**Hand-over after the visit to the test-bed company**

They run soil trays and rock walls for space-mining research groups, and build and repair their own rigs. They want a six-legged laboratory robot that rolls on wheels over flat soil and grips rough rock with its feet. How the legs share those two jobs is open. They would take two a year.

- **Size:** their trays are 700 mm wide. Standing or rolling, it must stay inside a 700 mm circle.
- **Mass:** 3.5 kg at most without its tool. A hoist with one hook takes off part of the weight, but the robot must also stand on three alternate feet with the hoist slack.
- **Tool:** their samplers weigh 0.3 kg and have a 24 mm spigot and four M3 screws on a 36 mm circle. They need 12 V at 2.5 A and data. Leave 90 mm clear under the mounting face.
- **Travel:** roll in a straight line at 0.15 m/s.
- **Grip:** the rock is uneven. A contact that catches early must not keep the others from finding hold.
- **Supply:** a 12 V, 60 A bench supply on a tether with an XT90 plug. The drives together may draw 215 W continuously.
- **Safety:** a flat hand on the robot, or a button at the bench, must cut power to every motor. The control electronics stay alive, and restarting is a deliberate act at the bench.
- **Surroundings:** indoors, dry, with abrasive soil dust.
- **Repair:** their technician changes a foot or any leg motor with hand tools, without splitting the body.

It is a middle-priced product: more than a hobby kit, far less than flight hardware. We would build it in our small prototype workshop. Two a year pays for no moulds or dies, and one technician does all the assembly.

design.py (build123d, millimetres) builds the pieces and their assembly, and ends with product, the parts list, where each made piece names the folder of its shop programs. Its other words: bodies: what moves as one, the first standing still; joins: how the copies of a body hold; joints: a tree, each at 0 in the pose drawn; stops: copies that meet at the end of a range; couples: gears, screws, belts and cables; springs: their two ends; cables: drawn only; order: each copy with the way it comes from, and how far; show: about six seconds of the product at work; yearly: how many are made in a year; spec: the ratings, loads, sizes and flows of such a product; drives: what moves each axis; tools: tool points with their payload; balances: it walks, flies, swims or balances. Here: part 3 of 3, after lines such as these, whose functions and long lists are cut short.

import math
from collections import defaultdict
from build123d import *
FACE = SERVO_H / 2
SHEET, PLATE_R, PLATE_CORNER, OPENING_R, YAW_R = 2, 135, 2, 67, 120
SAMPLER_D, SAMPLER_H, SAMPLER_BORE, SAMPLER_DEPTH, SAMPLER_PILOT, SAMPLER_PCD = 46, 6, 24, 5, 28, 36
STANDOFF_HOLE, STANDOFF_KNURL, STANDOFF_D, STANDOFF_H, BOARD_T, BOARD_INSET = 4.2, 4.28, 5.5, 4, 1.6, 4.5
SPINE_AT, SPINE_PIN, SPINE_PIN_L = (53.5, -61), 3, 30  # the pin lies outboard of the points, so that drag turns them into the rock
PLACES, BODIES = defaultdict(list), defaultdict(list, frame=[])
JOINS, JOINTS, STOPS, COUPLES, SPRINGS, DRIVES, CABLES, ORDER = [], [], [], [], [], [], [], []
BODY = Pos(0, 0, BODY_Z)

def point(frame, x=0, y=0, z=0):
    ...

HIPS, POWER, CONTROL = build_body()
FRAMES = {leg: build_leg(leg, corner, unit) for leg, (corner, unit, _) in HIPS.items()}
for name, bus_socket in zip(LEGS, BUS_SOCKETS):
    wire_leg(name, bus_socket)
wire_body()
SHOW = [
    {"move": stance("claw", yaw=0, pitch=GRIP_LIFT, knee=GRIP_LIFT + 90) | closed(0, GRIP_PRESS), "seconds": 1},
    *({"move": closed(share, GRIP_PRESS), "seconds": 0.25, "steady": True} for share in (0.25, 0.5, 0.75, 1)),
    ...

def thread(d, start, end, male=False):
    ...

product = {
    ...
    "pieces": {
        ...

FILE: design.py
        "Standoff": {"bought": "knurled broaching standoff for circuit boards, M3 x 4, for a 4.2 mm hole", "finish": "zinc steel", "material": "mild steel S235", "grams": 0.6,
                     "threads": [thread(3, (0, 0, -STANDOFF_H), (0, 0, BOARD_T - 0.1))]},
        "Insert M2": {"bought": "INSERT M2x3"},
        "Insert M3": {"bought": "INSERT M3x4"},
        "Insert M4": {"bought": "INSERT M4x6"},
        **{f"Pan screw M2x{length}": {"bought": f"ISO7045 M2x{length}"} for length in (3, 4, 5, 6)},
        "Spine pin": {"bought": f"ISO2338 {SPINE_PIN}x{SPINE_PIN_L}"},
        **{f"Button screw {size}": {"bought": f"ISO7380 {size}", "finish": "stainless steel"} for size in ("M3x6", "M3x8", "M3x10", "M4x10")},
        "Cap screw M3x12": {"bought": "ISO4762 M3x12"},
        "Tapping screw 2.2x9.5": {"bought": "TAPPING 2.2x9.5", "finish": "blackened steel"},
        "Lock nut M3": {"bought": "ISO10511 M3"},
        "Washer M3": {"bought": "ISO7089 M3"},
    },
    "bodies": dict(BODIES),
    # Machine screws without a lock nut, and the idler pins, go in with medium threadlocker.
    "joins": JOINS,
    "joints": JOINTS,
    "stops": STOPS,
    # The ratio is that of free fingers
    # One that has caught stays behind against its series spring, which takes the whole 11.6 mm stroke short of solid, at 6 to 16 N.
    #   That holds a finger's drag to 11 N, and three caught fingers ask the servo's rated torque. One spine bears the 11 N, which turns it onto its stop in the cover.
    # Each spine rests on that stop with 1.6 N at its point, and gives way into the sole at 4 N. The points lead the sole by 2 mm open and 1.5 mm closed.
    "couples": COUPLES,
    "springs": SPRINGS,
    # Speeds are working speeds. Each servo's overload limit is set to drop to the rated torque in a lasting stall.
    # A wheel's full thrust asks up to 1.8 N m of knee and hip, so the controller eases the wheels when these report their rated load.
    "drives": DRIVES,
    # Rails. Tether: 12 V 60 A from a bench supply, through 2 x 4 mm2 and the XT90 inlet to the power board's 60 A main fuse.
    #   Motors: 12 V behind the 60 A relay, in six branches with a 10 A fuse each. A leg's four servos draw 9 A at stall,
    #     all six legs 54 A; at rated torque they draw 18 A.
    #   Tool: 12 V 2.5 A behind the relay and a 3 A fuse, with the bus's data line, at the socket in the belly.
    #   Logic: 5 V 0.5 A from the converter, ahead of the relay, behind a slow 1 A fuse, a diode and 470 uF that bridge a dip;
    #     3.3 V 0.2 A from it on the controller board.
    # Each servo holds its motor, H-bridge driver and 12-bit encoder, and has no brake. One three-wire lead a leg (12 V, ground,
    #   half-duplex data) runs from its socket on the power board to the yaw servo, and on to the pitch, knee and foot servo.
    # Stop loop: the body's button (two red leads) lies in series with a 40 mm palm button at the bench (the thin black lead of the tether).
    #   The loop feeds a self-holding relay, which only the bench's reset button picks up again, and through that the motor relay's coil.
    #   As the holding relay picks up, it precharges the motor rail for 0.1 s through 0.27 ohm and a 7 A fuse: 11 V within 10 ms, with all servos idle
    #   and the tool at full load. The controller reads loop and rail, closes the motor relay above 10.5 V or drops the holding relay after 20 ms,
    #   and reports a rail that stays live after a stop. The bench's supply and buttons belong to the test stand
    # The inertial sensor is on the controller board's I2C. The seven-wire link carries 5 V, ground, data, two relay outputs and two sense lines;
    #   the grey lead is the serial line to the computer.
    "cables": CABLES,
    "order": ORDER,
    "balances": True,  # it walks on alternating tripods: the legs lift in turn, and sag without power; it does no dynamic balancing
    "tools": [{"on": "Sampler mount-1", "at": point(BODY, z=-FACE - SHEET - SAMPLER_H), "payload_kg": 0.3}],
    "show": SHOW,
    "spec": {"grams": 3000, "volts": 12, "watts": 215},
}
